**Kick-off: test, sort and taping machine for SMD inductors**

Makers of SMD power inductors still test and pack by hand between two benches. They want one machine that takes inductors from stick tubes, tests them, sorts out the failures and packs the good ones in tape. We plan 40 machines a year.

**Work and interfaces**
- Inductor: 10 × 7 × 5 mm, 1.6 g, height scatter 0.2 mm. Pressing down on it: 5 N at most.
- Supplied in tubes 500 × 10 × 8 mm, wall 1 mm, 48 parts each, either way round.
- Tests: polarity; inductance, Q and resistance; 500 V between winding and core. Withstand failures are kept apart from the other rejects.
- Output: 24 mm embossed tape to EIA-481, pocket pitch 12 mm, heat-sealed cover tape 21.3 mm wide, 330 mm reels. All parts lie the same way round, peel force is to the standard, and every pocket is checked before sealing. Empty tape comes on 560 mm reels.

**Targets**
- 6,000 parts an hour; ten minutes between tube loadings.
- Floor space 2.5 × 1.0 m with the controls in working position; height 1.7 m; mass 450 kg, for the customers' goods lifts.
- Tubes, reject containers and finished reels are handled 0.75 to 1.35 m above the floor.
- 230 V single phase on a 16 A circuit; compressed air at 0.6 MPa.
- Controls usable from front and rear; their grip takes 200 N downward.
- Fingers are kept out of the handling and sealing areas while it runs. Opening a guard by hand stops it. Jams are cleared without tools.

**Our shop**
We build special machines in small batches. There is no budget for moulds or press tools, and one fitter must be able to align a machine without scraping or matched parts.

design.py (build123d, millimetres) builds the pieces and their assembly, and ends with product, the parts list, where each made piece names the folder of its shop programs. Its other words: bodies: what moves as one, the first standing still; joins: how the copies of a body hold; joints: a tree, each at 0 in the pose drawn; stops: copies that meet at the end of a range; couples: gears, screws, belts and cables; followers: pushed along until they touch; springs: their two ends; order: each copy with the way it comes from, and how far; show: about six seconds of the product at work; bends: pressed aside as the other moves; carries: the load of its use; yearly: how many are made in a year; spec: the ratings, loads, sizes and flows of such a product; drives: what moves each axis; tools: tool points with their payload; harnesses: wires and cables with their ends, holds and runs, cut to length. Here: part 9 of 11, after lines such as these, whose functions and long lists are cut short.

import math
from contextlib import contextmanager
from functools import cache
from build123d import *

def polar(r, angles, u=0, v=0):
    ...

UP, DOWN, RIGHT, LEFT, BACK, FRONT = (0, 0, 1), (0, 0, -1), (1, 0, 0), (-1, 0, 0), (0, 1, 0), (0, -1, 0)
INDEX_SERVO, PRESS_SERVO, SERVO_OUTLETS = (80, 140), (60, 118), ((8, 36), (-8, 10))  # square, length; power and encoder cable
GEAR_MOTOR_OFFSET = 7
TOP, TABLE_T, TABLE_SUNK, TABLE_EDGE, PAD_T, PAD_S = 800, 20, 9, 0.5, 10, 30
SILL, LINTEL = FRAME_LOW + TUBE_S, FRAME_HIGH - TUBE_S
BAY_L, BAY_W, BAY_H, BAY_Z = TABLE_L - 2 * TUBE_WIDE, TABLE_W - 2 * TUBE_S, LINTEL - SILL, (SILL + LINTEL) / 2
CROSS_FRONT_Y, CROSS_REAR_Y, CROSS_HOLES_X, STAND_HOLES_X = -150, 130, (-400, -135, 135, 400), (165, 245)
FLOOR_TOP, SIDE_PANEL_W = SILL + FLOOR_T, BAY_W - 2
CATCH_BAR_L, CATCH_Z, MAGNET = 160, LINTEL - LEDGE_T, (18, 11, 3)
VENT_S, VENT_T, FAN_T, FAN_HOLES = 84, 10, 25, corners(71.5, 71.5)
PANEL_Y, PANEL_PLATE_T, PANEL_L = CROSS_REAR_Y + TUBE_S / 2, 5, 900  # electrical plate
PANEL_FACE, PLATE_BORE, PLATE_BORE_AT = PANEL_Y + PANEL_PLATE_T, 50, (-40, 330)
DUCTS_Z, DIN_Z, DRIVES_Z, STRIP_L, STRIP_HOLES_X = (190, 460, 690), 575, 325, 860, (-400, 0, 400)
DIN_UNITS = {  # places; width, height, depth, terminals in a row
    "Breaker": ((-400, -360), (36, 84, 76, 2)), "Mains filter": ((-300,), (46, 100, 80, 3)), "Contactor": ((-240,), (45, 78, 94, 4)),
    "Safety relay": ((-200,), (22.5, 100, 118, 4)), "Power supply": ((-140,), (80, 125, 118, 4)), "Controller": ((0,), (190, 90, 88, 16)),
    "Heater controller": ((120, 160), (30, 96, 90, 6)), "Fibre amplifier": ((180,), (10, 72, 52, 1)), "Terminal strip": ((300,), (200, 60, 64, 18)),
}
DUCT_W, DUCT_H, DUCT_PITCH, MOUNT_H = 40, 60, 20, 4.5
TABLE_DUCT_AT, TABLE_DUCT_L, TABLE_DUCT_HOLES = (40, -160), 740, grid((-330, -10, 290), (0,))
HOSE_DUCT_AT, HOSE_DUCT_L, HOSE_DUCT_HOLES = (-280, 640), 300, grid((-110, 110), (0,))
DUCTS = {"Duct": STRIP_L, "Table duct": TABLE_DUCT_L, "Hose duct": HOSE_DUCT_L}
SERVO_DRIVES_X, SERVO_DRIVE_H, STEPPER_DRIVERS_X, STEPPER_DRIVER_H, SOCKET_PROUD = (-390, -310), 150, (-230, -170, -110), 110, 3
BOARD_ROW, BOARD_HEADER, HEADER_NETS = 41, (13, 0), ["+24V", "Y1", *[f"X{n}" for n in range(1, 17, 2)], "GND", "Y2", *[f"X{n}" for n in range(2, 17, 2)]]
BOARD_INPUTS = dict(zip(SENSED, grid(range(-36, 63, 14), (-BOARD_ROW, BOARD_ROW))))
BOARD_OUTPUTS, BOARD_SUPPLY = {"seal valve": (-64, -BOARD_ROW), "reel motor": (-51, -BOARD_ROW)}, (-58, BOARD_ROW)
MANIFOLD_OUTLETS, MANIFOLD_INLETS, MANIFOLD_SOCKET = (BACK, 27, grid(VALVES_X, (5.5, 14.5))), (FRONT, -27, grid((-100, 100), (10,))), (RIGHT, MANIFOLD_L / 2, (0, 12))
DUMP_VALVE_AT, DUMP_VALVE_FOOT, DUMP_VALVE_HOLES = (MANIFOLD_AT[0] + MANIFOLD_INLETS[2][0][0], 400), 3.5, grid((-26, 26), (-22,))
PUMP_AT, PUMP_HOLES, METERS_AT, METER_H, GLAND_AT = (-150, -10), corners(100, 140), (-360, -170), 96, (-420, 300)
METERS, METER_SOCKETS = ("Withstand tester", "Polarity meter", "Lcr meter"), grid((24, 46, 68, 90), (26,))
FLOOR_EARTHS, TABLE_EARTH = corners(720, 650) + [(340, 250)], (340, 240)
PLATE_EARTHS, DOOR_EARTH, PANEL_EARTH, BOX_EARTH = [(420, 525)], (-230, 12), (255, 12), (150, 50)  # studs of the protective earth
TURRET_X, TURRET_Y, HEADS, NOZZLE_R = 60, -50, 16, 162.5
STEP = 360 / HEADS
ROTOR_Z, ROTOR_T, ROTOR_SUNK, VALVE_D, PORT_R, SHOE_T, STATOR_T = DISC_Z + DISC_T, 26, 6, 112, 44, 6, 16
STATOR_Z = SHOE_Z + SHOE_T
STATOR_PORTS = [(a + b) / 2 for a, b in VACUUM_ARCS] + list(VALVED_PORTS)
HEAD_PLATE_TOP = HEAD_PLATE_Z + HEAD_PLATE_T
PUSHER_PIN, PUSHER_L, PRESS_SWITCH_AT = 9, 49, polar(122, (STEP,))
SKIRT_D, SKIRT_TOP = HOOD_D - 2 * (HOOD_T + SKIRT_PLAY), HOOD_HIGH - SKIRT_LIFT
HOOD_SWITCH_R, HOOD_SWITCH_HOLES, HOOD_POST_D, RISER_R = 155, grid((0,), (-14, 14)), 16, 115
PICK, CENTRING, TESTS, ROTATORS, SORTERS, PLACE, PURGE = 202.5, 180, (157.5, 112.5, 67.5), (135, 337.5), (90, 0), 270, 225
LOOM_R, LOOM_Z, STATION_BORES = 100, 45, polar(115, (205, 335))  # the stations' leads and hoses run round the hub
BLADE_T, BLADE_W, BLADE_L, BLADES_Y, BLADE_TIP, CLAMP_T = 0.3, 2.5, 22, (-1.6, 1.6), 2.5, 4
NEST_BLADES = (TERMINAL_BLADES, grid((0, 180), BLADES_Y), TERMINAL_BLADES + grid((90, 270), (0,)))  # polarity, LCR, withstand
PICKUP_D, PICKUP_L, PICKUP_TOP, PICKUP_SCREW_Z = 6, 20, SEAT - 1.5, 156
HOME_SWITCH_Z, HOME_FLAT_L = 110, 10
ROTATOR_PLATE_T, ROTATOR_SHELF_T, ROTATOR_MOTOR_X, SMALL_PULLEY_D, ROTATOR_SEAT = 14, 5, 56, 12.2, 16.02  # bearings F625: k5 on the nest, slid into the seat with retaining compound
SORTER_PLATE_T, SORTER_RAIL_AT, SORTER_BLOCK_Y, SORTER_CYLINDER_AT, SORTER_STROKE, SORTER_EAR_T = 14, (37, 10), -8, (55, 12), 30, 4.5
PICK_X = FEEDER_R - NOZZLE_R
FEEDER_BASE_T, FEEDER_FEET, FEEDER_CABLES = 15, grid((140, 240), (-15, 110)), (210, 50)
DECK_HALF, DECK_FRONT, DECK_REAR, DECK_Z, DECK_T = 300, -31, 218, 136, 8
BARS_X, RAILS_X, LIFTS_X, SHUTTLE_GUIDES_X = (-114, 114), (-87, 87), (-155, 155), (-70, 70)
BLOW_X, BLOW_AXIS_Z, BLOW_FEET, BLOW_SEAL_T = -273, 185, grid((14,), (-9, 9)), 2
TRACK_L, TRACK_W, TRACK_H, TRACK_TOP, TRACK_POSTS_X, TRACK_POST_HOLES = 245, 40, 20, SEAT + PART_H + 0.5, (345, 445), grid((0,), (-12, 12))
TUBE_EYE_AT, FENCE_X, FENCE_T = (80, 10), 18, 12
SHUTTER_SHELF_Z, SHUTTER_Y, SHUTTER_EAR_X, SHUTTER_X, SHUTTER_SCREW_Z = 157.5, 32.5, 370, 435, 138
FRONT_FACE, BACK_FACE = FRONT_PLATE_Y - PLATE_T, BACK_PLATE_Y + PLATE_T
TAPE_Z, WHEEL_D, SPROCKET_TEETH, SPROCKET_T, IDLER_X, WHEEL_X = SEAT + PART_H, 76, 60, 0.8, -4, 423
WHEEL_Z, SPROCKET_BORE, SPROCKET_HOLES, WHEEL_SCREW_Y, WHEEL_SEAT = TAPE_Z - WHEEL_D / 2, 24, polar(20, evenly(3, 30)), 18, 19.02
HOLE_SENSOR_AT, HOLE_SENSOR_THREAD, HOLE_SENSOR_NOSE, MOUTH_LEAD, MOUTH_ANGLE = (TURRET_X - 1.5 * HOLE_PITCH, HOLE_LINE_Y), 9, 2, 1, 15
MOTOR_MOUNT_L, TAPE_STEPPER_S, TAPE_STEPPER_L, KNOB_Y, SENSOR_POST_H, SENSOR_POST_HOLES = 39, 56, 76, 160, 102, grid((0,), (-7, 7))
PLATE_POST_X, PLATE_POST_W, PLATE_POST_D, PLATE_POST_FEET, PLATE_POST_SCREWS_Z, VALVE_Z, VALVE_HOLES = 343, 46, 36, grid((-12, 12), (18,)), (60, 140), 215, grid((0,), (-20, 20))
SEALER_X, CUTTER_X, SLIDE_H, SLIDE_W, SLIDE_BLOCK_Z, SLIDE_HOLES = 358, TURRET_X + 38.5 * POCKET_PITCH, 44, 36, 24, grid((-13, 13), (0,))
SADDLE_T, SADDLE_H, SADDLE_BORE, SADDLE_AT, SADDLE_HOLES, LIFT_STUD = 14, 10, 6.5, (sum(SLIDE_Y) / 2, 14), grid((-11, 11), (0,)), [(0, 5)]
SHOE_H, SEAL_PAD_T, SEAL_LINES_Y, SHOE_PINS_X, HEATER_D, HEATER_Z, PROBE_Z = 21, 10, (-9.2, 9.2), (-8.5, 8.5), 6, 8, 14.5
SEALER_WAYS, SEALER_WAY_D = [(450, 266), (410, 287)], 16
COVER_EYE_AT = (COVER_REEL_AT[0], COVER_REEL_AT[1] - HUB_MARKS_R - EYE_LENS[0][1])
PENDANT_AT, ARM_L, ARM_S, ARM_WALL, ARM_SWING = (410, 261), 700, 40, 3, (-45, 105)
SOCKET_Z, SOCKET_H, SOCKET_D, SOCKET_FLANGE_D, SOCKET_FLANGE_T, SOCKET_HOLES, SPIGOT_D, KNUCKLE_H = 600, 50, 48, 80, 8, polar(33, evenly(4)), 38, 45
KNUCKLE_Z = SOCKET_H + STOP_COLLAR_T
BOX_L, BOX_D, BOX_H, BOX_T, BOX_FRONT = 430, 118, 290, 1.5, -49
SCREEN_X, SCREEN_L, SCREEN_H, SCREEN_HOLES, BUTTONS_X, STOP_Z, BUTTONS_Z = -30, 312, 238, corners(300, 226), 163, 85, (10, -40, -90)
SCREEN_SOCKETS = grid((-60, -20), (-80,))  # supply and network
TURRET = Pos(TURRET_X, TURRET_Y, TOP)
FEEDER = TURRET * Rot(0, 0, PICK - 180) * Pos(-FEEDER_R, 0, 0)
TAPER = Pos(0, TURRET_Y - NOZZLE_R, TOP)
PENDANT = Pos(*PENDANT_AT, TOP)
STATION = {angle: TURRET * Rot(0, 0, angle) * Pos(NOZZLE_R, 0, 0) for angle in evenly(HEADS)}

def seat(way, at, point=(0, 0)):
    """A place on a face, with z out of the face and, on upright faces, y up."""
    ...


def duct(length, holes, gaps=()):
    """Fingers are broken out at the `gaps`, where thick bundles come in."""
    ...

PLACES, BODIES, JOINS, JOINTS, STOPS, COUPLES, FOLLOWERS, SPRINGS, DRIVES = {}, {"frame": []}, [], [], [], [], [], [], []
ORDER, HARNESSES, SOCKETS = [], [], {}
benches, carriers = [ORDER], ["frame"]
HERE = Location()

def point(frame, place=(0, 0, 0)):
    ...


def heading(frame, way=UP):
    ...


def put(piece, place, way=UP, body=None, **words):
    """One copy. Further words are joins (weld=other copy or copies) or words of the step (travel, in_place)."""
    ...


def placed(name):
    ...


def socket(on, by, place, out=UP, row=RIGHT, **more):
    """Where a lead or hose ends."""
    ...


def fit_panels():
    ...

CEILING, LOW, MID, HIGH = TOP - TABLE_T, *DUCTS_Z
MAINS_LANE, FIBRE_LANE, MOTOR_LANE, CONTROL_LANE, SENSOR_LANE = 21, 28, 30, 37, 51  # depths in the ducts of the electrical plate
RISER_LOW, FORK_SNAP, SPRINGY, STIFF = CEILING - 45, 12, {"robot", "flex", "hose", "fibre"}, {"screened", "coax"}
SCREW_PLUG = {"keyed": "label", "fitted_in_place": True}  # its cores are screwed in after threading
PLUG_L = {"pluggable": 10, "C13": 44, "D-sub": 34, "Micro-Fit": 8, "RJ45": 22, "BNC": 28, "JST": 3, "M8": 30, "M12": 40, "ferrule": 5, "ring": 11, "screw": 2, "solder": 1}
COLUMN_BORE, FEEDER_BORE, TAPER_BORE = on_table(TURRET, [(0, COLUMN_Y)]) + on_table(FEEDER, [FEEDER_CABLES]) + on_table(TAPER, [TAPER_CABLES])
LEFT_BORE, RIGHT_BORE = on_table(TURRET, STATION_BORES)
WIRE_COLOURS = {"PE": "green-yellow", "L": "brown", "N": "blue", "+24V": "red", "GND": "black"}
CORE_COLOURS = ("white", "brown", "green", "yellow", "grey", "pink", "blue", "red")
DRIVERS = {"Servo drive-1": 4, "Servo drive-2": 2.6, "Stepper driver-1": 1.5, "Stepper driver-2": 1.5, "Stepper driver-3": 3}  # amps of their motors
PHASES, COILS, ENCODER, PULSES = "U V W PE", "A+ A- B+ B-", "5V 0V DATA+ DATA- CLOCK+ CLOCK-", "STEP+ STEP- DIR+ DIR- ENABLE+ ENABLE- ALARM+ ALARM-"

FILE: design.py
class Harness:
    """A tree of ways. Its trunk is given from the cabinet outward; each later way sweeps into the nearest that is there, toward the cabinet unless it goes `onward`."""

    def __init__(self, name, radius, *trunk, cover="ties"):
        self.name, self.radius, self.cover, self.ends, self.holds, self.wires, self.cables = name, radius, cover, {}, {}, [], []
        self.links, self.stretches, self.labels, self.pins, self.slack = {}, [], {}, {}, {}
        self.way(*trunk[::-1])

    def link(self, a, b):
        if a != b and b not in self.links.get(a, ()):
            self.links.setdefault(a, []).append(b)
            self.links.setdefault(b, []).append(a)

    def node(self, stop):
        if not isinstance(stop, dict):
            return tuple(round(c, 1) for c in stop)
        node = self.node(stop["at"])
        self.holds.setdefault(self.labels.setdefault(node, f"hold {len(self.holds) + 1}"), stop)
        return node

    def nearest(self, place):
        def foot(a, b):
            share = min(1, max(0, sum((p - u) * (v - u) for p, u, v in zip(place, a, b)) / math.dist(a, b) ** 2))
            return self.node([u + share * (v - u) for u, v in zip(a, b)])

        return min(((foot(a, b), a, b) for a, b in self.stretches), key=lambda found: math.dist(place, found[0]))

    def fork(self, place):
        near, a, b = self.nearest(place)
        for old in sorted((a, b), key=lambda old: math.dist(near, old)):
            if math.dist(near, old) < FORK_SNAP:
                return old
        self.stretches.remove((a, b))
        self.stretches += [(a, near), (near, b)]
        for old, other in ((a, b), (b, a)):
            self.links[old].remove(other)
            self.link(old, near)
        return near

    def lead(self, *stops, onward=False, sweep=0):
        """A stiff cable is given a wider `sweep` than the harness's radius."""
        nodes, sweep = [self.node(stop) for stop in stops], sweep or self.radius
        if self.links and nodes[-1] not in self.links:
            near, a, b = map(Vector, self.nearest(nodes[-1]))
            corner = near + (Vector(nodes[-1]) - near).normalized() / 2
            fork = self.fork(tuple(near + (b - a).normalized() * (-sweep if onward else sweep)))
            nodes += [self.node(corner)] * (math.dist(fork, tuple(near)) > 1) + [fork]
        for a, b in zip(nodes, nodes[1:]):
            self.link(a, b)
        return nodes

    def way(self, *stops, slack=0, **how):
        nodes = self.lead(*stops, **how)
        if slack:
            self.slack[nodes[len(nodes) // 2]] = slack
        self.stretches += zip(nodes, nodes[1:])

    def end(self, label, *stops, at=None, slack=0, **how):
        """An end with its own stretch to the nearest way; one that moves has `slack`."""
        self.ends[label] = at or SOCKETS[label]
        node = self.lead(self.ends[label]["at"], *stops, **how)[0]
        self.labels[node], self.slack[node] = label, slack
        return label

    def source(self, label, *stops, **how):
        return self.end(label, *stops, onward=True, **how)

    def pin(self, end, net):
        """Pins are taken in turn. A daisy chain shares one, by a twin ferrule; on the terminal strip each wire has its own."""
        nets = self.pins.setdefault(end, [])
        if net not in nets or self.ends[end].get("on") == "Terminal strip-1":
            nets.append(net)
        return str(len(nets) - nets[::-1].index(net))

    def wire(self, nets, size, amps, *chain):
        for a, b in zip(chain, chain[1:]):
            self.wires += [[net, f"{a}.{self.pin(a, net)}", f"{b}.{self.pin(b, net)}", f"{size} {colour(net, 'violet')}", amps * (net != "PE")] for net in nets.split()]

    def cable(self, kind, d, a, b, nets="", amps=0):
        cores = [[net, self.pin(a, net), self.pin(b, net), colour(net, usual), amps * (net != "PE")] for net, usual in zip(nets.split(), 3 * CORE_COLOURS)]
        self.cables.append({"kind": kind, "d": d, "from": a, "to": b, **({"cores": cores} if cores else {"amps": amps} if amps else {})})

    def runs(self, start, first):
        """The run that leaves `start` toward `first`, and all beyond it."""
        path = [start, first]
        while path[-1] not in self.labels:
            path += [node for node in self.links[path[-1]] if node != path[-2]]
        beyond = [run for node in self.links[path[-1]] if node != path[-2] for run in self.runs(path[-1], node)]
        first, last, duct, slack = self.labels[start], self.labels[path[-1]], duct_of(path), sum(self.slack.get(node, 0) for node in path)
        reached = [last] + [run["via"][-1] for run in beyond]
        cables = [cable for cable in self.cables if (cable["from"] in reached) != (cable["to"] in reached)]
        loose = slack or any(cable["d"] > 6 or SPRINGY & set(cable["kind"].split()) for cable in cables)
        radius = self.radius if loose else max([(5.5 if STIFF & set(cable["kind"].split()) else 4.5) * cable["d"] for cable in cables], default=8)
        plugs = sum(PLUG_L.get(self.ends[label].get("by", "pluggable").split()[0], 0) for label in (first, last) if label in self.ends)
        how = {"in": duct} if duct else {"dressed": not loose, **({"cover": self.cover} if len(cables) > 1 and beyond else {})}
        stops = turning_points(path) if how.get("dressed") else path[1:-1]
        return [{"via": [first, math.ceil(bent_length(path, radius) + slack - plugs), *map(list, stops), last], **how}, *beyond]

    def finish(self):
        """Trims the ways that lead nowhere, and makes a breakout of each fork."""
        while stubs := [node for node, others in self.links.items() if len(others) == 1 and node not in self.labels]:
            self.links[self.links.pop(stubs[0])[0]].remove(stubs[0])
        for node, others in self.links.items():
            if len(others) > 2 and node not in self.labels:
                ways = [(Vector(other) - Vector(node)).normalized() for other in others]
                self.node({"at": list(node), "along": heading(HERE, max((a - b for a in ways for b in ways), key=abs).normalized())})
        start = self.node(next(iter(self.ends.values()))["at"])
        HARNESSES.append({"name": self.name, "ends": self.ends, "holds": self.holds, "runs": self.runs(start, *self.links[start]), "wires": self.wires, "cables": self.cables})


@contextmanager
def harness(*way, **how):
    loom = Harness(*way, **how)
    yield loom
    loom.finish()


def colour(net, otherwise):
    return WIRE_COLOURS.get(net.rstrip("0123456789").split(">")[0], otherwise)


def bent_length(path, radius):
    legs = [Vector(b) - Vector(a) for a, b in zip(path, path[1:])]
    length = sum(leg.length for leg in legs)
    for a, b in zip(legs, legs[1:]):
        if half := math.radians(a.get_angle(b)) / 2:
            length -= 2 * min(radius * math.tan(half), a.length, b.length) * (1 - half / math.tan(half))
    return length


def turning_points(path):
    return [here for before, here, after in zip(path, path[1:], path[2:]) if (Vector(here) - before).get_angle(Vector(after) - here) > 3]


def duct_of(path):
    for piece, length in DUCTS.items():
        for number, place in enumerate(PLACES[piece], 1):
            if all(abs(x) < length / 2 and abs(y) < DUCT_W / 2 and 0 < z < DUCT_H for x, y, z in within(place.inverse(), *path)):
                return f"{piece}-{number}"


def within(frame, *points):
    return [point(frame, place) for place in points]


def outlet(on, by, way, at, where=(0, 0), **more):
    """A socket on a face of a copy, in that piece's own coordinates."""
    return socket(on, by, placed(on) * seat(way, at, where), **more)


def tie(on, place, turn, d, body=None, travel=10):
    """A mount is stuck on a copy, and a bundle of diameter d tied to it; `turn` is the bundle's direction on that face."""
    place *= Rot(0, 0, turn)
    return {"tie": put("Tie mount", place, body=body, glue=on, travel=travel), "at": point(place, (0, 0, MOUNT_H + d / 2)), "along": heading(place, RIGHT)}


def under_table(x, y, turn, d):
    return tie("Table-1", seat(DOWN, CEILING, (x, y)), -turn, d, travel=70)


def round_hub(r, angle, d):
    return tie("Table-1", TURRET * Rot(0, 0, angle) * Pos(r, 0, 0), 90, d, travel=50)


def on_feeder(x, y, d, turn=0):
    return tie("Feeder base-1", FEEDER * Pos(x, y, FEEDER_BASE_T), turn, d)


def behind_taper(x, z, d, turn=90):
    return tie("Back plate-1", TAPER * seat(BACK, BACK_FACE, (x, z)), turn, d)


def on_plate(x, z, turn, d):
    return tie("Electrical plate-1", seat(FRONT, PANEL_Y, (x, z)), turn, d)


def arc(r, z, *angles):
    return within(TURRET, *[(x, y, z) for x, y in polar(r, angles)])


def down(bore, angle, z, low=RISER_LOW):
    """From z above the table down through one of its bores, on the side that `angle` gives."""
    (x, y), = polar(10, (angle,), *bore)
    return [(x, y, TOP + z), (x, y, low)]


def ducted(z, lane, *xs):
    return [(x, PANEL_FACE + lane, z) for x in xs]


def to_front(lane, x, z, mount_x, d):
    """From the upper duct round the right edge of the electrical plate, and on under the table."""
    return [*ducted(z, lane, x), (min(x, BAY_L / 2 - 12), CROSS_REAR_Y - 30, z), under_table(mount_x, 10, 90, d)]


def in_table_duct(side, z, *xs):
    return [(x, TABLE_DUCT_AT[1] + side, CEILING - z) for x in xs]


def duct_ends(side, z, *xs):
    """Where a bundle's ties end, as it goes on loose in the table's duct."""
    return [{"at": list(at), "along": RIGHT} for at in in_table_duct(side, z, *xs)]


def terminals(unit, way, lane, x=0):
    """Terminals in the upper or lower face of a unit on the rail, x from its middle."""
    height = DIN_UNITS[unit.rsplit("-", 1)[0]][1][1]
    return socket(unit, "ferrule", seat(way, DIN_Z + way[2] * height / 2, (placed(unit).position.X + x, PANEL_FACE + lane)), pitch=5)


def drive_plug(unit, by, way, side):
    height = SERVO_DRIVE_H if unit.startswith("Servo") else STEPPER_DRIVER_H
    return socket(unit, by, seat(way, DRIVES_Z + way[2] * (height / 2 + SOCKET_PROUD), (placed(unit).position.X + side * DUCT_PITCH / 2, PANEL_FACE + DUCT_H / 2)), row=BACK, **SCREW_PLUG)


def through_plate(dx, dz, lane):
    x, z = PLATE_BORE_AT[0] + dx, PLATE_BORE_AT[1] + dz
    return [(x, PANEL_Y - 55, z), (x, PANEL_FACE + lane, z)]


def numbered(nets, number):
    return " ".join(f"{net}_{number}" if net != "PE" else net for net in nets.split())


def board_end(h, label, number, where, nets, onward=True):
    x, y, z = point(placed("Interface board-1"), (*where, 9))
    stops = [(x, PANEL_FACE + SENSOR_LANE, z), *ducted(z + math.copysign(55, where[1]), SENSOR_LANE, DUCT_PITCH * round(x / DUCT_PITCH))]
    h.pins[h.end(label, *stops, at={"board": "Interface board-1", "ref": f"J{number}", "at": [x, y, z], **SCREW_PLUG}, onward=onward)] = nets.split()


def wire_mains():
    floor_ties = [tie("Floor-1", Pos(-490, y, FLOOR_TOP), 90, 10, travel=40) for y in (60, -55, -170)]
    gland = {"by": "Gland-1", "at": [*GLAND_AT, SILL - 12], "along": UP}
    ends = {"supply": {"by": "open", "at": [*GLAND_AT, 40], "out": UP}, "isolator": outlet("Isolator-1", "screw", DOWN, 0, (0, -6), pitch=5)}
    way = [gland, (*GLAND_AT, 230), (-475, 220, 230), (-490, 140, 152), *floor_ties, (-492, -290, 170), (-492, -290, 634)]
    with harness("Mains cord", 55, ends["supply"]["at"], *way, ends["isolator"]["at"]) as h:
        h.cable("3x2.5 rubber mains cable", 10, *[h.end(label, at=at) for label, at in ends.items()], "L N PE", 11)
    isolator = outlet("Isolator-1", "screw", DOWN, 0, (0, 6), pitch=5)
    way = [(-470, -290, 646), (-470, -290, 770), *[under_table(-470, y, 90, 9) for y in (-200, 20)], (-470, 100, HIGH)]
    with harness("Mains in", 15, isolator["at"], *way, *ducted(HIGH, MAINS_LANE, -470, 380)) as h:
        h.end("isolator", at=isolator)
        for label, unit, x in (("main", "Breaker-1", 0), ("branch", "Breaker-2", 0), ("filter", "Mains filter-1", 0), ("contactor", "Contactor-1", 0), ("earths", "Terminal strip-1", -80)):
            h.end(label, at=terminals(unit, UP, MAINS_LANE, x))
        h.end("table earth", *ducted(CEILING - 5, MAINS_LANE, TABLE_EARTH[0]))
        h.end("left panel earth", (-500, -355, 690), (-470, -325, 690))
        h.wire("L0 N0", "2.5 mm2", 11, "isolator", "main")
        h.wire("L2 N2", "2.5 mm2", 11, "filter", "contactor", "branch")
        h.wire("PE", "2.5 mm2", 0, "isolator", "earths", "table earth")
        h.wire("PE", "2.5 mm2", 0, "earths", "left panel earth")
    way = [(460, 240, 155), (460, PANEL_FACE + 23, 200), (438, PANEL_FACE + 6.5, 280), tie("Electrical plate-1", seat(BACK, PANEL_FACE, (438, DRIVES_Z)), 90, 4), (438, PANEL_FACE + 6.5, 370)]
    with harness("Mains out", 20, SOCKETS["floor 5 earth"]["at"], tie("Floor-1", Pos(420, 250, FLOOR_TOP), 0, 4), *way, *ducted(MID, MAINS_LANE, 460, -400)) as h:
        units = {"main": "Breaker-1", "branch": "Breaker-2", "filter": "Mains filter-1", "contactor": "Contactor-1", "supply": "Power supply-1", "heat 1": "Heater controller-1", "heat 2": "Heater controller-2"}
        for label, unit in units.items():
            h.end(label, at=terminals(unit, DOWN, MAINS_LANE))
        for label, x in zip(("earths", "bars", "heat fuse", "pump fuse", *[f"{meter} fuse" for meter in METERS]), range(-80, 41, DUCT_PITCH)):
            h.source(label, at=terminals("Terminal strip-1", DOWN, MAINS_LANE, x))
        h.end("bonds", at=terminals("Terminal strip-1", DOWN, CONTROL_LANE, -80))
        for k in (1, 2):
            h.end(f"drive {k}", at=drive_plug(f"Servo drive-{k}", "pluggable 5.08 3", UP, -1))
        h.end("plate earth", *ducted(MID + 30, MAINS_LANE, PLATE_EARTHS[0][0]))
        h.end("floor 5 earth")
        h.wire("L1 N1", "2.5 mm2", 11, "main", "filter")
        h.wire("L3 N3", "1.5 mm2", 6.6, "drive 1", "drive 2", "contactor", "bars")
        h.wire("L4 N4", "1.5 mm2", 2.2, "branch", "supply", "bars")
        h.wire("L5 N5", "0.75 mm2", 0.7, "heat fuse", "heat 2", "heat 1")
        for source, ends in (("earths", ("filter", "supply", "drive 1", "drive 2")), ("bonds", ("plate earth", "floor 5 earth"))):
            for label in ends:
                h.wire("PE", "2.5 mm2", 0, source, label)
        h.way((-370, 135, 290), on_plate(-300, 290, 0, 13), on_plate(-220, 300, 0, 13), (-190, 139, 300), (-130, 95, 337), (-100, 95, 337), *through_plate(-10, 7, MAINS_LANE + 5), *ducted(MID - 40, MAINS_LANE, -50))
        h.end("pump", (-150, 30, 325), (-150, 90, 337), (-100, 95, 337), at=outlet("Vacuum pump-1", "screw", UP, 122, (0, 40), pitch=5))
        h.cable("3x0.75 mains cable", 6, "pump fuse", "pump", "L6 N6 PE", 0.6)
        for k, meter in enumerate(METERS):
            inlet = outlet(f"{meter}-1", "C13", BACK, 140, (-75, 50), keyed="label")
            h.end(meter, (inlet["at"][0], 75, inlet["at"][2]), (-425, 135, 280 + 10 * k), (-370, 135, 290), at=inlet)
            h.cable("3x0.75 mains cable", 6, f"{meter} fuse", meter, f"L{k + 7} N{k + 7} PE", 0.3)


def earth_doors():
    for k, door in enumerate(("front left door", "rear right door", "front right door", "rear left door"), 1):
        x, y = (math.copysign(1, c) for c in FLOOR_EARTHS[k - 1])
        with harness(f"Earth of the {door}", 20, SOCKETS[f"floor {k} earth"]["at"], (430 * x, 325 * y, 160), (470 * x, 335 * y, 205), SOCKETS[f"{door} earth"]["at"]) as h:
            h.wire("PE", "2.5 mm2 flex", 0, h.end(f"floor {k} earth"), h.end(f"{door} earth", slack=42))

def wire_pendant(h):
    box = PENDANT * Pos(ARM_L, 0, SOCKET_Z)
    inside, fan_out = tie("Touch screen-1", box * seat(BACK, BOX_FRONT + 35, (0, -130)), 90, 12, "control box"), point(box, (0, 5, -175))
    level = SOCKET_Z + KNUCKLE_Z + KNUCKLE_H / 2
    arm = within(PENDANT, *[(ARM_L, 0, level - z) for z in (120, 60, 25)], *[(ARM_L - x, 0, level) for x in range(25, ARM_L, 50)], *[(0, 0, level - z) for z in range(25, 750, 50)])
    h.way(fan_out, inside, *arm, (380, 263, 730), (330, 265, 750), under_table(270, 265, 0, 12), (200, 265, 768), *ducted(765, CONTROL_LANE, 200), sweep=45, slack=12)
    h.end("screen data", *within(box, (-50, 40, -225), (0, 45, -235)), fan_out, at=outlet("Touch screen-1", "RJ45", DOWN, -37, SCREEN_SOCKETS[1]))
    h.end("screen", *within(box, (-90, 55, -225), (-10, 25, -205)), fan_out, at=outlet("Touch screen-1", "pluggable 5.08 2", DOWN, -37, SCREEN_SOCKETS[0], **SCREW_PLUG))
    h.end("box earth", *within(box, (-60, 1, -280), (0, 5, -250)), fan_out)
    floor = tie("Control box-1", box * Pos(75, 25, BOX_T - BOX_H), 0, 7, "control box")
    h.way(*within(box, (130, 25, -60), (130, 25, -280)), floor, point(box, (15, 22, -280)), fan_out)
    h.end("stop", *within(box, (BUTTONS_X, 25, STOP_Z - BOX_H / 2)), at=outlet("Stop button-1", "screw", DOWN, -45, pitch=4))
    for k, (net, z) in enumerate(zip(("START", "HALT", "RESET"), BUTTONS_Z), 2):
        h.end(net.lower(), *within(box, (BUTTONS_X, 25, z - BOX_H / 2)), at=outlet(f"Push button-{k}", "screw", DOWN, -34, pitch=3.5))
    for net in ("START", "HALT"):
        h.wire(net, "0.25 mm2 flex", 0.01, "buttons", net.lower())
    h.wire("+24V", "0.5 mm2 flex", 0.02, "buttons", "halt", "start")
    loop = ("rearm", "mirror", "reset", "rearm")
    for k, ends in enumerate(zip(loop, loop[1:]), 1):
        h.wire(f"RESET{k}", "0.25 mm2 flex", 0.03, *ends)
    h.wire("+24V GND", "0.75 mm2 flex", 0.6, "pendant feed", "screen")
    h.wire("PE", "1.5 mm2 flex", 0, "pendant feed", "box earth")
    h.cable("Cat6 robot cable", 5.5, "network", "screen data")


def wire_controls():
    way = [*to_front(CONTROL_LANE, 490, HIGH - 4, 410, 10), *in_table_duct(-14, 48, 460), *duct_ends(-14, 48, 390, 210), *in_table_duct(-10, 48, 150), (150, -200, 745),
           under_table(150, -245, 90, 7), (150, -305, 772), under_table(80, -305, 0, 7), (15, -305, 762), (0, -305, 719), (0, -340, CATCH_Z - 9)]
    with harness("Controls", 24, *ducted(HIGH - 4, CONTROL_LANE, -240), *way) as h:
        units = {"contactor": "Contactor-1", "relay": "Safety relay-1", "supply": "Power supply-1", "heat 1": "Heater controller-1", "heat 2": "Heater controller-2"}
        for label, unit in units.items():
            h.source(label, at=terminals(unit, UP, CONTROL_LANE))
        for label, unit, lane, x in (("loop", "Safety relay-1", SENSOR_LANE, 0), ("rearm", "Safety relay-1", FIBRE_LANE, 0), ("mirror", "Contactor-1", SENSOR_LANE, 0),
                                     ("ready", "Controller-1", CONTROL_LANE, 20), ("press input", "Controller-1", CONTROL_LANE, 40)):
            h.source(label, at=terminals(unit, UP, lane, x))
        for label, x in (("controller", -80), ("buttons", 0), ("camera port", 80)):
            h.source(label, at=terminals("Controller-1", UP, CONTROL_LANE, x))
        for label, x in zip(("feed", "pendant feed", "fan 1 feed", "fan 2 feed", "fan 3 feed"), range(0, 81, DUCT_PITCH)):
            h.end(label, at=terminals("Terminal strip-1", UP, CONTROL_LANE, x), onward="fan" in label)
        h.source("network", at=outlet("Controller-1", "RJ45", BACK, 45, (40, CONTROL_LANE)), sweep=40, slack=-2)
        h.wire("+24V GND", "2.5 mm2", 11, "supply", "feed")
        h.wire("+24V GND", "0.75 mm2", 2, "feed", "heat 2", "heat 1", "controller", "relay")
        for k in (1, 2):
            h.wire(numbered("READY COMMON", k), "0.5 mm2", 0.01, "ready", f"heat {k}")
        h.end("stop feed", at=terminals("Terminal strip-1", UP, CONTROL_LANE, -DUCT_PITCH))
        h.wire("+24V", "1.5 mm2", 7, "stop feed", "contactor")
        h.wire("+24V2", "0.75 mm2", 1, "stop feed", "controller")
        h.wire("COIL+ COIL-", "0.75 mm2", 0.25, "relay", "contactor")
        h.way((495, -60, 650), (495, 240, 650), (465, 240, 670), *ducted(HIGH - 4, SENSOR_LANE + 10, 450))
        for k in (1, 2, 3):
            h.wire("+24V GND", "0.25 mm2", 0.1, f"fan {k} feed", h.end(f"fan {k}", at=outlet(f"Fan-{k}", "lead", UP, FAN_T, (30, -30), pitch=1.5)))
        wire_pendant(h)
        camera_way = [*within(TAPER, (290, -7, 400), (290, 70, 400), (290, 46, 290)), behind_taper(290, 220, 5), behind_taper(290, 120, 5), *within(TAPER, (290, 44, 85), (292, 80, 40))]
        post = tie("Plate post-1", TAPER * seat(BACK, BACK_FACE + PLATE_POST_D, (PLATE_POST_X + 10, 40)), 0, 5)
        h.end("camera", *camera_way, post, point(TAPER, (385, 80, 40)), *down(TAPER_BORE, 144, 40, 730), (410, -25, 730), way[2], at=outlet("Camera-1", "M12 4", UP, 45))
        h.cable("4x0.25 screened cable", 4.6, "camera port", "camera", "+24V TRIGGER GND RESULT", 0.2)
        h.way((0, 315, CATCH_Z - 9), (10, 240, 745), *ducted(745, CONTROL_LANE, 60))
        hood_way = [*within(TURRET, (104, 106, 368), (58, 110, 364), (55, 150, 364), (38, 190, 355)), tie("Head plate-1", TURRET * Pos(30, 280, HEAD_PLATE_TOP), 90, 6)]
        h.way(*hood_way[1:], *down(COLUMN_BORE, 20, 360, TOP + 60), *down(COLUMN_BORE, 20, 0, 745), *ducted(745, CONTROL_LANE, 60))
        h.end("hood", *hood_way[:2], at=outlet("Hood switch-1", "lead", UP, SKIRT_TOP - HEAD_PLATE_TOP, pitch=1.5))
        h.end("press up", *within(TURRET, (*PRESS_SWITCH_AT[0], 380), (92, 66, 380), (92, 106, 374)), hood_way[1])
        h.cable("3x0.14 sensor cable", 2.8, "press input", "press up", "+24V PRESS GND", 0.02)
        for k in range(1, 5):
            lead = outlet(f"Door catch-{k}", "lead", BACK, 7, (0, -9), pitch=1.5)
            x, y, z = lead["at"]
            h.end(f"door {k}", (x, y - math.copysign(24, y), z), at=lead)
        loop = ("loop", "door 1", "door 2", "stop", "hood", "door 3", "door 4", "loop")
        for k, (a, b) in enumerate(zip(loop, loop[1:])):
            h.cable("2x0.25 robot cable" if "stop" in (a, b) else "2x0.25 cable", 3.4, a, b, numbered("SA SB", k), 0.05)


def wire_drive_controls():
    with harness("Drive controls", 26, *ducted(MID + 4, CONTROL_LANE, -380, 380)) as h:
        h.end("relay", at=terminals("Safety relay-1", DOWN, CONTROL_LANE))
        h.end("feed", at=terminals("Terminal strip-1", DOWN, CONTROL_LANE, 80))
        plugs = {**{f"axis {k}": "pluggable 3.81 8" for k in range(1, 6)}, "handler port": "Micro-Fit 2x8", "valve port": "Micro-Fit 2x12", "board port": "Micro-Fit 2x10"}
        for (label, by), x in zip(plugs.items(), range(-60, 81, DUCT_PITCH)):
            h.end(label, at=socket("Controller-1", by, seat(DOWN, DIN_Z - 45, (x, PANEL_FACE + CONTROL_LANE)), row=BACK, keyed="label"), onward=label == "board port", sweep=46 * (label == "valve port"))
        for k, unit in enumerate(DRIVERS, 1):
            h.source(unit, at=drive_plug(unit, "Micro-Fit 2x6" if k < 3 else "pluggable 3.81 8", UP, 1), sweep=56 * (k < 3), slack=int(k < 3))
            h.cable("8x0.14 screened cable, twisted pairs", 5, f"axis {k}", unit, numbered(PULSES, k), 0.02)
            if k < 3:
                h.wire(numbered("STOA STOB", k) + " GND", "0.5 mm2", 0.03, "relay", unit)
            else:
                h.source(f"stepper supply {k - 2}", at=drive_plug(unit, "pluggable 5.08 2", UP, -1))
        h.wire("+24V2", "1.5 mm2", 7, h.source("contactor", at=terminals("Contactor-1", DOWN, CONTROL_LANE)), "feed")
        h.wire("+24V2 GND", "1.5 mm2", 6, "feed", "stepper supply 3", "stepper supply 2", "stepper supply 1")
        board_end(h, "board", 1, BOARD_SUPPLY, "+24V>SUPPLY GND")
        h.wire("+24V>SUPPLY GND", "0.75 mm2", 1, "feed", "board")
        header = {"board": "Interface board-1", "ref": "J20", "at": point(placed("Interface board-1"), (*BOARD_HEADER, 12))}
        h.end("header", *ducted(DRIVES_Z, SENSOR_LANE + 10, header["at"][0], 140), *ducted(400, CONTROL_LANE, 140), at=header)
        h.cable("20x0.09 cable", 6, "board port", "header", " ".join(HEADER_NETS), 0.01)
        front, rear = through_plate(11, 7, CONTROL_LANE)
        grommet = (front[0], PANEL_Y - 10, front[2])
        h.way((-260, 138, 365), on_plate(-190, 365, 0, 9), (-90, 100, 360), front, grommet, rear, *ducted(MID - 40, CONTROL_LANE, -35), onward=True)
        h.end("valves", (-50, 138, 510), on_plate(-50, 450, 90, 8), (-35, 85, 385), (-29, 85, 337), grommet, at=outlet("Valve manifold-1", "D-sub 25", *MANIFOLD_SOCKET))
        h.cable("valve cable, 24 cores of 0.14", 8, "valve port", "valves", amps=0.8)
        for k, meter in enumerate(METERS, 1):
            port = outlet(f"{meter}-1", "D-sub 25", BACK, 146, (39.5, 50), keyed="label")
            h.end(meter, (port["at"][0], 70, port["at"][2]), (-315, 135, 350 + 5 * k), (-260, 138, 365), at=port)
            h.cable("5x0.14 screened cable", 4.4, "handler port", meter, numbered("TEST BUSY PASS BIN COMMON", k), 0.02)
        h.end("dump valve", (-300, 125, DUMP_VALVE_AT[1]), (-260, 138, 365), at=outlet("Dump valve-1", "lead", RIGHT, 52, (0, 25), pitch=1.5))
        h.cable("2x0.25 cable", 3.4, h.end("dump feed", at=terminals("Terminal strip-1", DOWN, CONTROL_LANE, 60)), "dump valve", "+24V2 GND", 0.1)


def wire_motors():
    def motor(number, power, encoder=None):
        (unit, amps), servo = list(DRIVERS.items())[number - 1], number < 3
        for label, by, side in (("motor", "pluggable 5.08 4", -1), ("encoder", "pluggable 3.81 6", 1))[:1 + bool(encoder)]:
            plug = drive_plug(unit, by, DOWN, side)
            h.end(f"{unit} {label}", *ducted(LOW + 35, MOTOR_LANE, plug["at"][0]), at=plug, onward=number != 2)
        kind = ("4x0.75 screened servo cable", 6.4) if servo else ("4x0.34 screened cable", 4.8)
        h.cable(*kind, f"{unit} motor", power, numbered(PHASES if servo else COILS, number), amps)
        if encoder:
            h.cable("6x0.14 screened cable, twisted pairs", 4.6, f"{unit} encoder", encoder, numbered(ENCODER, number), 0.1)

    def servo_ends(servo, size, fork):
        square, length = size
        return [h.end(f"{servo} {kind}", fork, at=outlet(servo, "lead", DOWN, z - length, (x, square / 2 + 5), pitch=1.8)) for kind, (x, z) in zip(("power", "encoder"), SERVO_OUTLETS)]

    press_fork, index_fork, table_fork = point(TURRET, (-8, 302, 420)), (250, 38, 565), (230, -22, 768.5)
    to_press = [press_fork, *down(COLUMN_BORE, 135, 420), (-20, 289, RISER_LOW + 5), *[under_table(x, 289, 0, 10) for x in (-120, -260, -400)], (-500, 289, 700), *ducted(400, MOTOR_LANE, -500)]
    to_table = [*through_plate(0, -11, MOTOR_LANE + 10)[::-1], (50, 100, 325), on_plate(140, 330, 0, 17), (230, 136, 330), on_plate(230, 430, 90, 17), on_plate(230, 620, 90, 14), (230, 85, 715)]
    with harness("Motors", 36, *to_press, *ducted(LOW - 10, MOTOR_LANE, -500, -40), *to_table, under_table(230, 15, 90, 14), table_fork) as h:
        motor(2, *servo_ends("Press servo-1", PRESS_SERVO, press_fork))
        h.way(index_fork, (315, 38, 565), (315, 120, 555), (245, 125, 520))
        motor(1, *servo_ends("Index servo-1", INDEX_SERVO, index_fork))
        riser = down(RIGHT_BORE, 155, 5, 730)
        h.way(*riser, (200, -95, 725), (230, -70, 750), table_fork)
        ways = [[*arc(88, LOOM_Z, 135), *arc(92, 30, 105), round_hub(95, 75, 9), *arc(100, 9, 52), round_hub(95, 30, 9), *arc(100, LOOM_Z + 5, 0)], []]
        for k, (angle, stops) in enumerate(zip(ROTATORS, ways), 1):
            stops = [point(STATION[angle], (ROTATOR_MOTOR_X + 10, 0, LOOM_Z)), *stops, down(RIGHT_BORE, 155, LOOM_Z + 2 - k)[0], riser[0]]
            lead = h.end(f"rotator {k}", *stops, at=outlet(f"Small stepper-{k}", "JST PHD 2x5", DOWN, -48, (10, 0), row=BACK, fitted_in_place=True))
            motor(k + 2, lead, lead)
        post = {"tie": "Sensor post-1", "at": point(TAPER, (WHEEL_X, KNOB_Y - 15.5, 45)), "along": UP}
        stops = [*within(TAPER, (495, 142, WHEEL_Z), (495, 142, 80), (WHEEL_X, 143, 80)), post, *down(TAPER_BORE, 90, 5), (370, -80, RISER_LOW), under_table(295, -90, 0, 6), (230, -90, 768.5), table_fork]
        motor(5, h.end("tape stepper", *stops, at=outlet("Tape stepper-1", "lead", RIGHT, TAPE_STEPPER_S / 2 + 8, (0, 9 - TAPE_STEPPER_L), pitch=2)))


def wire_sensors():
    with harness("Sensors", 20, *ducted(LOW, SENSOR_LANE, 160, 505), *to_front(SENSOR_LANE, 505, HIGH + 15, 454, 15), *in_table_duct(-8, 24, 476, -340)) as h:
        h.way(*ducted(MID - 8, SENSOR_LANE, 0, 480))
        h.end("part", at={**terminals("Fibre amplifier-1", DOWN, FIBRE_LANE), "by": "lead", "pitch": 1.2})
        h.end("air", (-485, -190, 567), (-440, -168, 700), at=outlet("Regulator-1", "M8 3", DOWN, 0, (0, 7)))
        h.end("power", (360, -200, 756), at=outlet("Push button-1", "screw", DOWN, -34, pitch=3.5))
        h.end("dwell", (164, -30, 661), (200, -65, 700), (200, -110, 756), at=outlet("Slot sensor-1", "lead", FRONT, -3.5, (0, 4), pitch=1.2))
        h.end("carrier end", (34, -186, 685), (20, -186, 728), (20, -194, 756))
        # Stations
        h.end("centring cone", *within(STATION[CENTRING], (7, 40, 110), (0, 40, 85), (-35, 40, 80)), *down(LEFT_BORE, 90, 50, 756))
        h.way(*arc(117, 18, 80), round_hub(117, 55, 4), *arc(115, 25, 30), *down(RIGHT_BORE, 65, 30, 756))
        h.end("home 1", *arc(90, HOME_SWITCH_Z, ROTATORS[0]), *arc(92, 70, 122), *arc(115, 35, 98), *arc(117, 18, 80))
        h.end("home 2", *arc(92, HOME_SWITCH_Z, ROTATORS[1]), *arc(94, 80, 342), down(RIGHT_BORE, 65, 60)[0], down(RIGHT_BORE, 65, 30)[0])
        for k, angle in enumerate(SORTERS, 1):
            h.end(f"sorter {k}", *within(STATION[angle], (63, 62, 79), (66, 62, 48), (30, 34, 38), (-35, 27, 35)))
        # Feeder
        loom = [on_feeder(-100, -20, 5), point(FEEDER, (0, -16, 24)), on_feeder(100, -20, 7), *within(FEEDER, (150, -14, 43), (195, -12, 46), (212, 20, 55))]
        h.way(SOCKETS["blow head"]["at"], *within(FEEDER, (-288, 57, 178), (-274, 57, 80), (-230, 0, 45), (-190, -12, 44), (-150, -14, 43)), *loom, *down(FEEDER_BORE, 330, 55, 756))
        h.end("blow head")
        h.end("shuttle", *within(FEEDER, (11, 15, 48), (25, -8, 42)))
        for k in (1, 2):
            h.end(f"tube lift {k}")
        h.way(SOCKETS["shutter"]["at"], *within(FEEDER, (290, SHUTTER_Y, 178), (288, 31, 110), (245, 43, 40)))
        h.end("shutter")
        fence = {"tie": "Tube seat-1", "at": point(FEEDER, (170, 10, TRACK_TOP + FENCE_T + 1.5)), "along": heading(FEEDER, RIGHT)}
        stops = within(FEEDER, (228, 14, 191), (270, 16, 191), (276, 30, 183), (276, 30, 145))
        h.end("tube", fence, *stops, point(FEEDER, (288, 31, 110)), at=outlet("Photo eye-1", "lead", RIGHT, 10, (0, 2.5), pitch=1.2))
        # Taper
        plate_way = [point(TAPER, (487, 44, 260)), behind_taper(487, 200, 5), behind_taper(487, 100, 5), *within(TAPER, (487, 46, 60), (445, 95, 45))]
        h.way(*plate_way, *down(TAPER_BORE, 288, 45, 750))
        h.end("sealer", *within(TAPER, (413, 7, 287), (413, 55, 287), (470, 48, 280)))
        h.end("cutter", *within(TAPER, (585, 7, 287), (585, 48, 287), (510, 44, 280)))
        h.end("pitch", *within(TAPER, (445, KNOB_Y, 106), (445, 135, 70), (432, 122, 55)), at=outlet("Slot sensor-2", "lead", FRONT, -3.5, (0, 4), pitch=1.2))
        h.end("seal valve", *within(TAPER, (375, 55, 90), (405, 108, 35)), at=outlet("Seal valve-1", "lead", FRONT, -66, (0, 9), pitch=1.5))
        stops = [*within(TAPER, (759, 145, 50), (725, 145, 45), (725, 45, 40)), behind_taper(690, 40, 4, 0), behind_taper(560, 40, 4, 0), point(TAPER, (500, 75, 40))]
        h.end("reel motor", *stops, at=outlet("Reel motor-1", "lead", DOWN, -60, (-GEAR_MOTOR_OFFSET - 12, 0), pitch=1.5))
        h.end("cover end", point(TAPER, (484, 39, COVER_EYE_AT[1])), behind_taper(487, 345, 3), plate_way[0], at=outlet("Photo eye-2", "lead", RIGHT, 10, (0, 2.5), pitch=1.2))
        by_taper = tie("Table-1", TAPER * Pos(95, 42, 0), 48, 3, travel=80)
        h.end("tape hole", *within(TAPER, (*HOLE_SENSOR_AT, 45), (78, 23, 17)), by_taper, point(TAPER, (125, 76, 16)), *down(RIGHT_BORE, 215, 28, 756))
        for k, label in enumerate(("tape hole", "home 1", "home 2", "carrier end", "cover end")):
            inputs = terminals("Controller-1", DOWN, SENSOR_LANE + 8, k * DUCT_PITCH)
            h.end(f"{label} input", *ducted(MID + 30, SENSOR_LANE, inputs["at"][0]), at=inputs)
            h.cable("3x0.14 sensor cable", 2.8, f"{label} input", label, f"+24V FAST{k} GND", 0.02)
        for k, (label, where) in enumerate(BOARD_INPUTS.items(), 1):
            board_end(h, f"input {k}", k + 1, where, f"+24V IN{k} GND", where[1] < 0)
            powered = label in ("dwell", "tube", "pitch", "air", "power", "part")
            h.cable(f"{2 + powered}x0.14 sensor cable", 2.8, f"input {k}", label, "+24V " * powered + f"IN{k} GND", 0.04)
        for k, (label, where) in enumerate(BOARD_OUTPUTS.items(), 1):
            board_end(h, f"output {k}", len(BOARD_INPUTS) + k + 1, where, f"+24V OUT{k}")
            h.cable("2x0.25 cable", 3.4, f"output {k}", label, f"+24V OUT{k}", 0.25)
    ends = {"amplifier": {**terminals("Fibre amplifier-1", UP, FIBRE_LANE), "by": "fitting"}, "head": outlet("Fibre head-1", "lead", UP, 10)}
    mounts = [tie("Table duct-1", seat(DOWN, CEILING - 2, (x, TABLE_DUCT_AT[1] + 8)), 0, 2.2, travel=70) for x in (360, 70, -220)]
    way = [*ducted(HIGH + 13, FIBRE_LANE, 180), *to_front(FIBRE_LANE, 478, HIGH + 13, 432, 2.2), under_table(432, -118, 90, 2.2), *in_table_duct(8, 8, 432), *mounts, *down(FEEDER_BORE, 70, 65, 740)[::-1],
           *within(FEEDER, (280, 60, 65), (345, 40, 22)), on_feeder(400, 34, 2.2), *within(FEEDER, (465, 32, 24), (PICK_X, 0, 90))]
    with harness("Fibre", 35, ends["amplifier"]["at"], *way, ends["head"]["at"]) as h:
        h.cable("plastic fibre pair", 2.2, *[h.end(label, at=at) for label, at in ends.items()])


def wire_sealer():
    """From the duct to the slide all leads lie in one sleeve of silicone and glass, and beyond its clamp they are inside the guard."""
    (x, z), _ = SEALER_WAYS
    clamp = {"by": "Lead saddle-2", "at": point(placed("Lead saddle-2")), "along": UP}
    rise = (SEALER_X + SLIDE_W / 2 + SADDLE_T, SADDLE_AT[0])
    plate_way = [*within(TAPER, (440, 80, 55), (465, 46, 65)), behind_taper(465, 100, 7), behind_taper(465, 190, 7), *within(TAPER, (x + 5, 60, z - 35), (x, 62, z), (x, rise[1], z), (*rise, z)), clamp]
    with harness("Sealer", 24, *ducted(HIGH - 10, MAINS_LANE, 120), *to_front(MAINS_LANE, 464, HIGH - 10, 388, 7), (395, -45, 750), *down(TAPER_BORE, 216, 55, 750)[::-1], *plate_way, cover="sleeve") as h:
        h.source("earths", at=terminals("Terminal strip-1", UP, MAINS_LANE, -40))
        for k, y in enumerate(SEAL_LINES_Y, 1):
            h.source(f"controller {k}", at=terminals(f"Heater controller-{k}", UP, MAINS_LANE))
            for piece, tip in (("Heater", SLIDE_W + 1), ("Thermocouple", 8)):
                lead = outlet(f"{piece}-{k}", "lead", UP, tip, pitch=1.7)
                h.end(f"{piece} {k}", point(TAPER, (rise[0] + 8, y, lead["at"][2] - TOP + 4)), clamp, at=lead, slack=2)
            h.wire(f"L1{k} N1{k}", "0.75 mm2 PTFE 600 V flex", 0.35, f"controller {k}", f"Heater {k}")
            h.wire("PE", "0.75 mm2 PTFE 600 V flex", 0, "earths", f"Heater {k}")
            for piece, nets in (("Thermocouple", "K+ K-"), ("Heater", "LIMIT+ LIMIT-")):
                h.cable("2x0.08 PTFE 600 V flex thermocouple cable K, screened", 1.6, f"controller {k}", f"{piece} {k}", numbered(nets, k))


def wire_test_nests():
    riser = [(-235, -376, 168), (-235, -376, 410), (-270, -360, 440), tie("Lcr meter-1", Pos(-270, -280, FLOOR_TOP + 3 * METER_H), 90, 8), (-262, -235, 445), (-240, -280, 770), under_table(-240, -235, 90, 8), (-240, -195, 760)]
    hub = [*down(LEFT_BORE, 0, 30, 760)[::-1], *arc(98, 25, 185, 165), round_hub(96, 145, 6), *arc(108, 12, 125, 105), *arc(112, 32, 85), *arc(NOZZLE_R - 45, LOOM_Z, TESTS[-1])]
    with harness("Test leads", 14, *riser, *in_table_duct(14, 20, -240), *duct_ends(14, 20, -190, -90), *in_table_duct(14, 20, -45), *hub) as h:
        for number, (angle, meter, blades) in enumerate(zip(TESTS, METERS[1:] + METERS[:1], NEST_BLADES), 1):
            outer, inner = within(STATION[angle], (36, 0, 85), (-34, 0, 105))
            h.way(outer, *within(STATION[angle], (42, 0, LOOM_Z), (-45, 0, LOOM_Z)))
            h.way(inner, *within(STATION[angle], (-27, 0, LOOM_Z + 14), (-45, 0, LOOM_Z)))
            probes = []
            for k, (side, y) in enumerate(blades):
                x, y, _ = point(Rot(0, 0, side), (BLADE_TIP + BLADE_L - 1, y, 0))
                stop = point(STATION[angle], (-28 if side % 180 else x, y, 145))
                probes.append(h.end(f"blade {number} {k}", stop, inner if side else outer))
            if number == 1:
                probes.append(h.end("pick-up", *within(STATION[angle], (0, 0, 128), (-34, 0, 128)), inner, at=outlet("Pickup coil-1", "lead", UP, PICKUP_L)))
            for probe, where in zip(probes, METER_SOCKETS):
                plug = outlet(f"{meter}-1", "BNC", FRONT, -154, where, keyed="colour")
                if where == METER_SOCKETS[0]:
                    h.way((plug["at"][0], -376, plug["at"][2]), (-255, -376, plug["at"][2]), onward=True)
                h.cable("coax RG178", 1.8, h.end(f"socket for {probe}", at=plug), probe)


def lay_hose(name, kind, d, first, *stops, last):
    with harness(name, 5 * d, first["at"], *stops, last["at"]) as h:
        h.cable(f"grey PU hose {kind}", d, h.end("inlet", at=first), h.end("outlet", at=last))


def lay_hoses():
    for k in range(1, HEADS + 1):
        lay_hose(f"Hose of head {k}", "4x2.5", 4, SOCKETS[f"rotor {k}"], last=SOCKETS[f"head {k}"])
    air, vacuum = (outlet("Valve manifold-1", "fitting", *MANIFOLD_INLETS[:2], where) for where in MANIFOLD_INLETS[2])
    lay_hose("Air supply", "8x5", 8, outlet("Regulator-1", "fitting", DOWN, 0, (0, -6)), (-480, -190, 556), (-450, -60, 480), (-390, 30, 390), last=outlet("Dump valve-1", "fitting", UP, 52, (0, -10)))
    lay_hose("Switched air", "8x5", 8, outlet("Dump valve-1", "fitting", BACK, 42, (0, 10)), last=air)
    lay_hose("Vacuum supply", "8x5", 8, outlet("Vacuum filter-1", "fitting", UP, 72), (-150, -54, 420), (-190, 140, 420), last=vacuum)
    _, (x, z) = SEALER_WAYS
    for letter, u, rise in (("A", 3, -1), ("B", 12, 1)):
        y = BACK_FACE + PLATE_POST_D / 2 + u
        stops = within(TAPER, (379, y + 4, z + 3 * rise), (x, y + 4, z + 3 * rise), (x, 0, z + 8 * rise))
        lay_hose(f"Sealer hose {letter}", "4x2.5", 4, outlet("Seal valve-1", "fitting", BACK, 40, (u, 13)), *stops, last=SOCKETS[f"sealer {letter}"])
    duct_y, duct_z = PANEL_Y - DUCT_H / 2, HOSE_DUCT_AT[1]
    left_end = (-445, duct_y, duct_z)
    to_taper = [(-105, duct_y, duct_z), (-105, 40, 735), under_table(-105, -40, 90, 15), *in_table_duct(0, 45, -100), *in_table_duct(9, 45, -20, 435), *down(TAPER_BORE, 0, 45)[::-1]]
    plate_way = [*within(TAPER, (505, 75, 40), (510, 46, 65)), behind_taper(510, 100, 9), behind_taper(510, 200, 9)]
    with harness("Valve hoses", 20, left_end, *to_taper, *plate_way) as h:
        # Distributor
        column = point(TURRET, (0, 285, 358))
        h.way(column, *down(COLUMN_BORE, 270, 362, 745), *[under_table(x, 255, 0, 14) for x in (-60, -220, -380)], (-480, 240, 715), (-490, 130, 650), left_end)
        for side, ports in ((1, (5, 2, 7, 3, 6)), (-1, (4, 8, 1))):
            mount, riser = tie("Head plate-1", TURRET * Pos(50 * side, 108, HEAD_PLATE_TOP), 90, 10), 90 - 90 * side
            edge = tie("Head plate-1", TURRET * Pos(70 * side, -10, HEAD_PLATE_TOP), 0, 10)
            h.way(*arc(RISER_R, 275, riser), point(TURRET, (RISER_R * side, -8, 350)), edge, *within(TURRET, (42 * side, -8, 350), (48 * side, 60, 350)), mount,
                  *within(TURRET, (46 * side, 150, 348), (15 * side, 195, 347), (10 * side, 250, 347)), column)
            for k in ports:
                turn = (riser - STATOR_PORTS[k - 1] + 180) % 360 - 180
                count = round(abs(turn) / STEP)
                stops = arc(90 + 5 * count, STATOR_Z + STATOR_T / 2, *[STATOR_PORTS[k - 1] + turn * n / count for n in range(count)]) or arc(RISER_R - 10, 246, riser)
                h.end(f"stator {k}", *stops, *arc(RISER_R, 275, riser))
        # Feeder
        tail, first, second = on_feeder(-210, -7, 9), on_feeder(-40, -7, 11), on_feeder(125, -7, 13)
        h.way(tail, first, second, *within(FEEDER, (195, -7, 28), (222, -5, 32), (210, 25, 55)), *down(FEEDER_BORE, 200, 50), under_table(-400, -70, 90, 16), (-460, 30, 720), (-480, duct_y - 10, duct_z), left_end)
        below_slot = point(FEEDER, (-289, 60, 115))
        h.way(below_slot, point(FEEDER, (-289, 60, 23)), on_feeder(-289, 26, 7, 90), point(FEEDER, (-289, -7, 23)), tail)
        for letter, x in zip("AB", (-279, -295)):
            h.end(f"blow head {letter}", *within(FEEDER, (x, 60, BLOW_AXIS_Z), (x / 2 - 145, 60, 150)), below_slot)
        h.end("blow air", *within(FEEDER, (-250, -60, 170), (-285, -60, 100), (-270, -15, 35)), tail, slack=2)
        h.end("shuttle A", *within(FEEDER, (0, -15.5, 98), (40, -10, 98), (65, -7, 30)), second)
        h.end("shuttle B", point(FEEDER, (0, 90.5, 129.5)), tie("Deck-1", FEEDER * seat(DOWN, DECK_Z, (0, 45)), 90, 4), *within(FEEDER, (0, 5, 129.5), (50, -5, 105), (80, -7, 32)), second)
        for k, (x, onto) in enumerate(zip(LIFTS_X, (first, point(FEEDER, (195, -7, 28)))), 1):
            for letter, y in zip("AB", (-8, 8)):
                h.end(f"tube lift {k} {letter}", point(FEEDER, (x - 2, y / 2 - 3, 30)), onto)
        h.way(on_feeder(310, 25, 7), point(FEEDER, (250, 45, 55)), down(FEEDER_BORE, 200, 50)[0])
        h.end("finger A", point(FEEDER, (430, -67.5, 172)), tie("Track post-2", FEEDER * seat(LEFT, TRACK_POSTS_X[1] - 10, (0, 100)), 90, 4), *within(FEEDER, (425, 15, 45), (370, 25, 25), (310, 25, FEEDER_BASE_T + 8)))
        h.end("shutter A", *within(FEEDER, (325.5, 80, 172), (345, 70, 90), (350, 35, 30), (310, 25, FEEDER_BASE_T + 8)))
        # Stations
        h.way(*down(LEFT_BORE, 215, 60), (-48, -125, 735))
        for letter, z in zip("AB", (118, 102)):
            h.end(f"centring cone {letter}", *within(STATION[CENTRING], (0, 48, z), (-48, 52, z)), down(LEFT_BORE, 215, 60)[0])
        far, near = round_hub(125, 45, 7), round_hub(122, -5, 10)
        h.way(far, *arc(130, 10, 20), near, *down(RIGHT_BORE, 290, 18))
        for k, (angle, onto) in enumerate(zip(SORTERS, ([*arc(127, 12, 75), far], [near])), 1):
            h.way(*within(STATION[angle], (15, 32, 22), (-40, 26, 16)), *onto)
            for letter, y in zip("AB", (82.5, 17.5)):
                h.end(f"sorter {k} {letter}", *within(STATION[angle], (SORTER_CYLINDER_AT[0], y, 28), (15, 32, 22)))
        # Taper
        edge = behind_taper(552, 262, 7, 0)
        h.way(edge, point(TAPER, (510, 46, 262)), plate_way[-1])
        for letter, z in zip("AB", (279, 295)):
            h.end(f"cutter {letter}", *within(TAPER, (595, 0, z), (595, 45, 264)), edge)
        h.end("seal valve", *within(TAPER, (430, 56, VALVE_Z), (470, 58, 260), (510, 50, 255)), plate_way[-1], at=outlet("Seal valve-1", "fitting", UP, 26))
        double = [f"{body} {letter}" for body in ("blow head", "shuttle", "tube lift 1", "tube lift 2", "centring cone", "sorter 1", "sorter 2", "cutter") for letter in "AB"]
        users = [f"stator {k}" for k in range(1, 9)] + ["finger A", "shutter A", "blow air", "seal valve"] + double
        for label, where in zip(users, MANIFOLD_OUTLETS[2]):
            port = outlet("Valve manifold-1", "fitting", *MANIFOLD_OUTLETS[:2], where)
            x, y, _ = port["at"]
            h.cable("grey PU hose 4x2.5", 4, h.end(f"to {label}", (x, y, 560), (x, y - 20, 610), at=port, onward=label in ["seal valve"] + double[8:]), label)


def fit_wiring():
    """The mounts are stuck in while the cabinet is open; the harnesses follow the side panels, which carry fans, isolator and regulator."""
    benches.append([])
    fit_panels()
    panels = benches.pop()
    for lay in (wire_mains, wire_controls, wire_drive_controls, wire_motors, wire_sensors, wire_sealer, wire_test_nests, lay_hoses):
        lay()
    ORDER.extend(panels)
    for loom in HARNESSES:
        loom["after"] = ORDER[-1]["put"][-1]
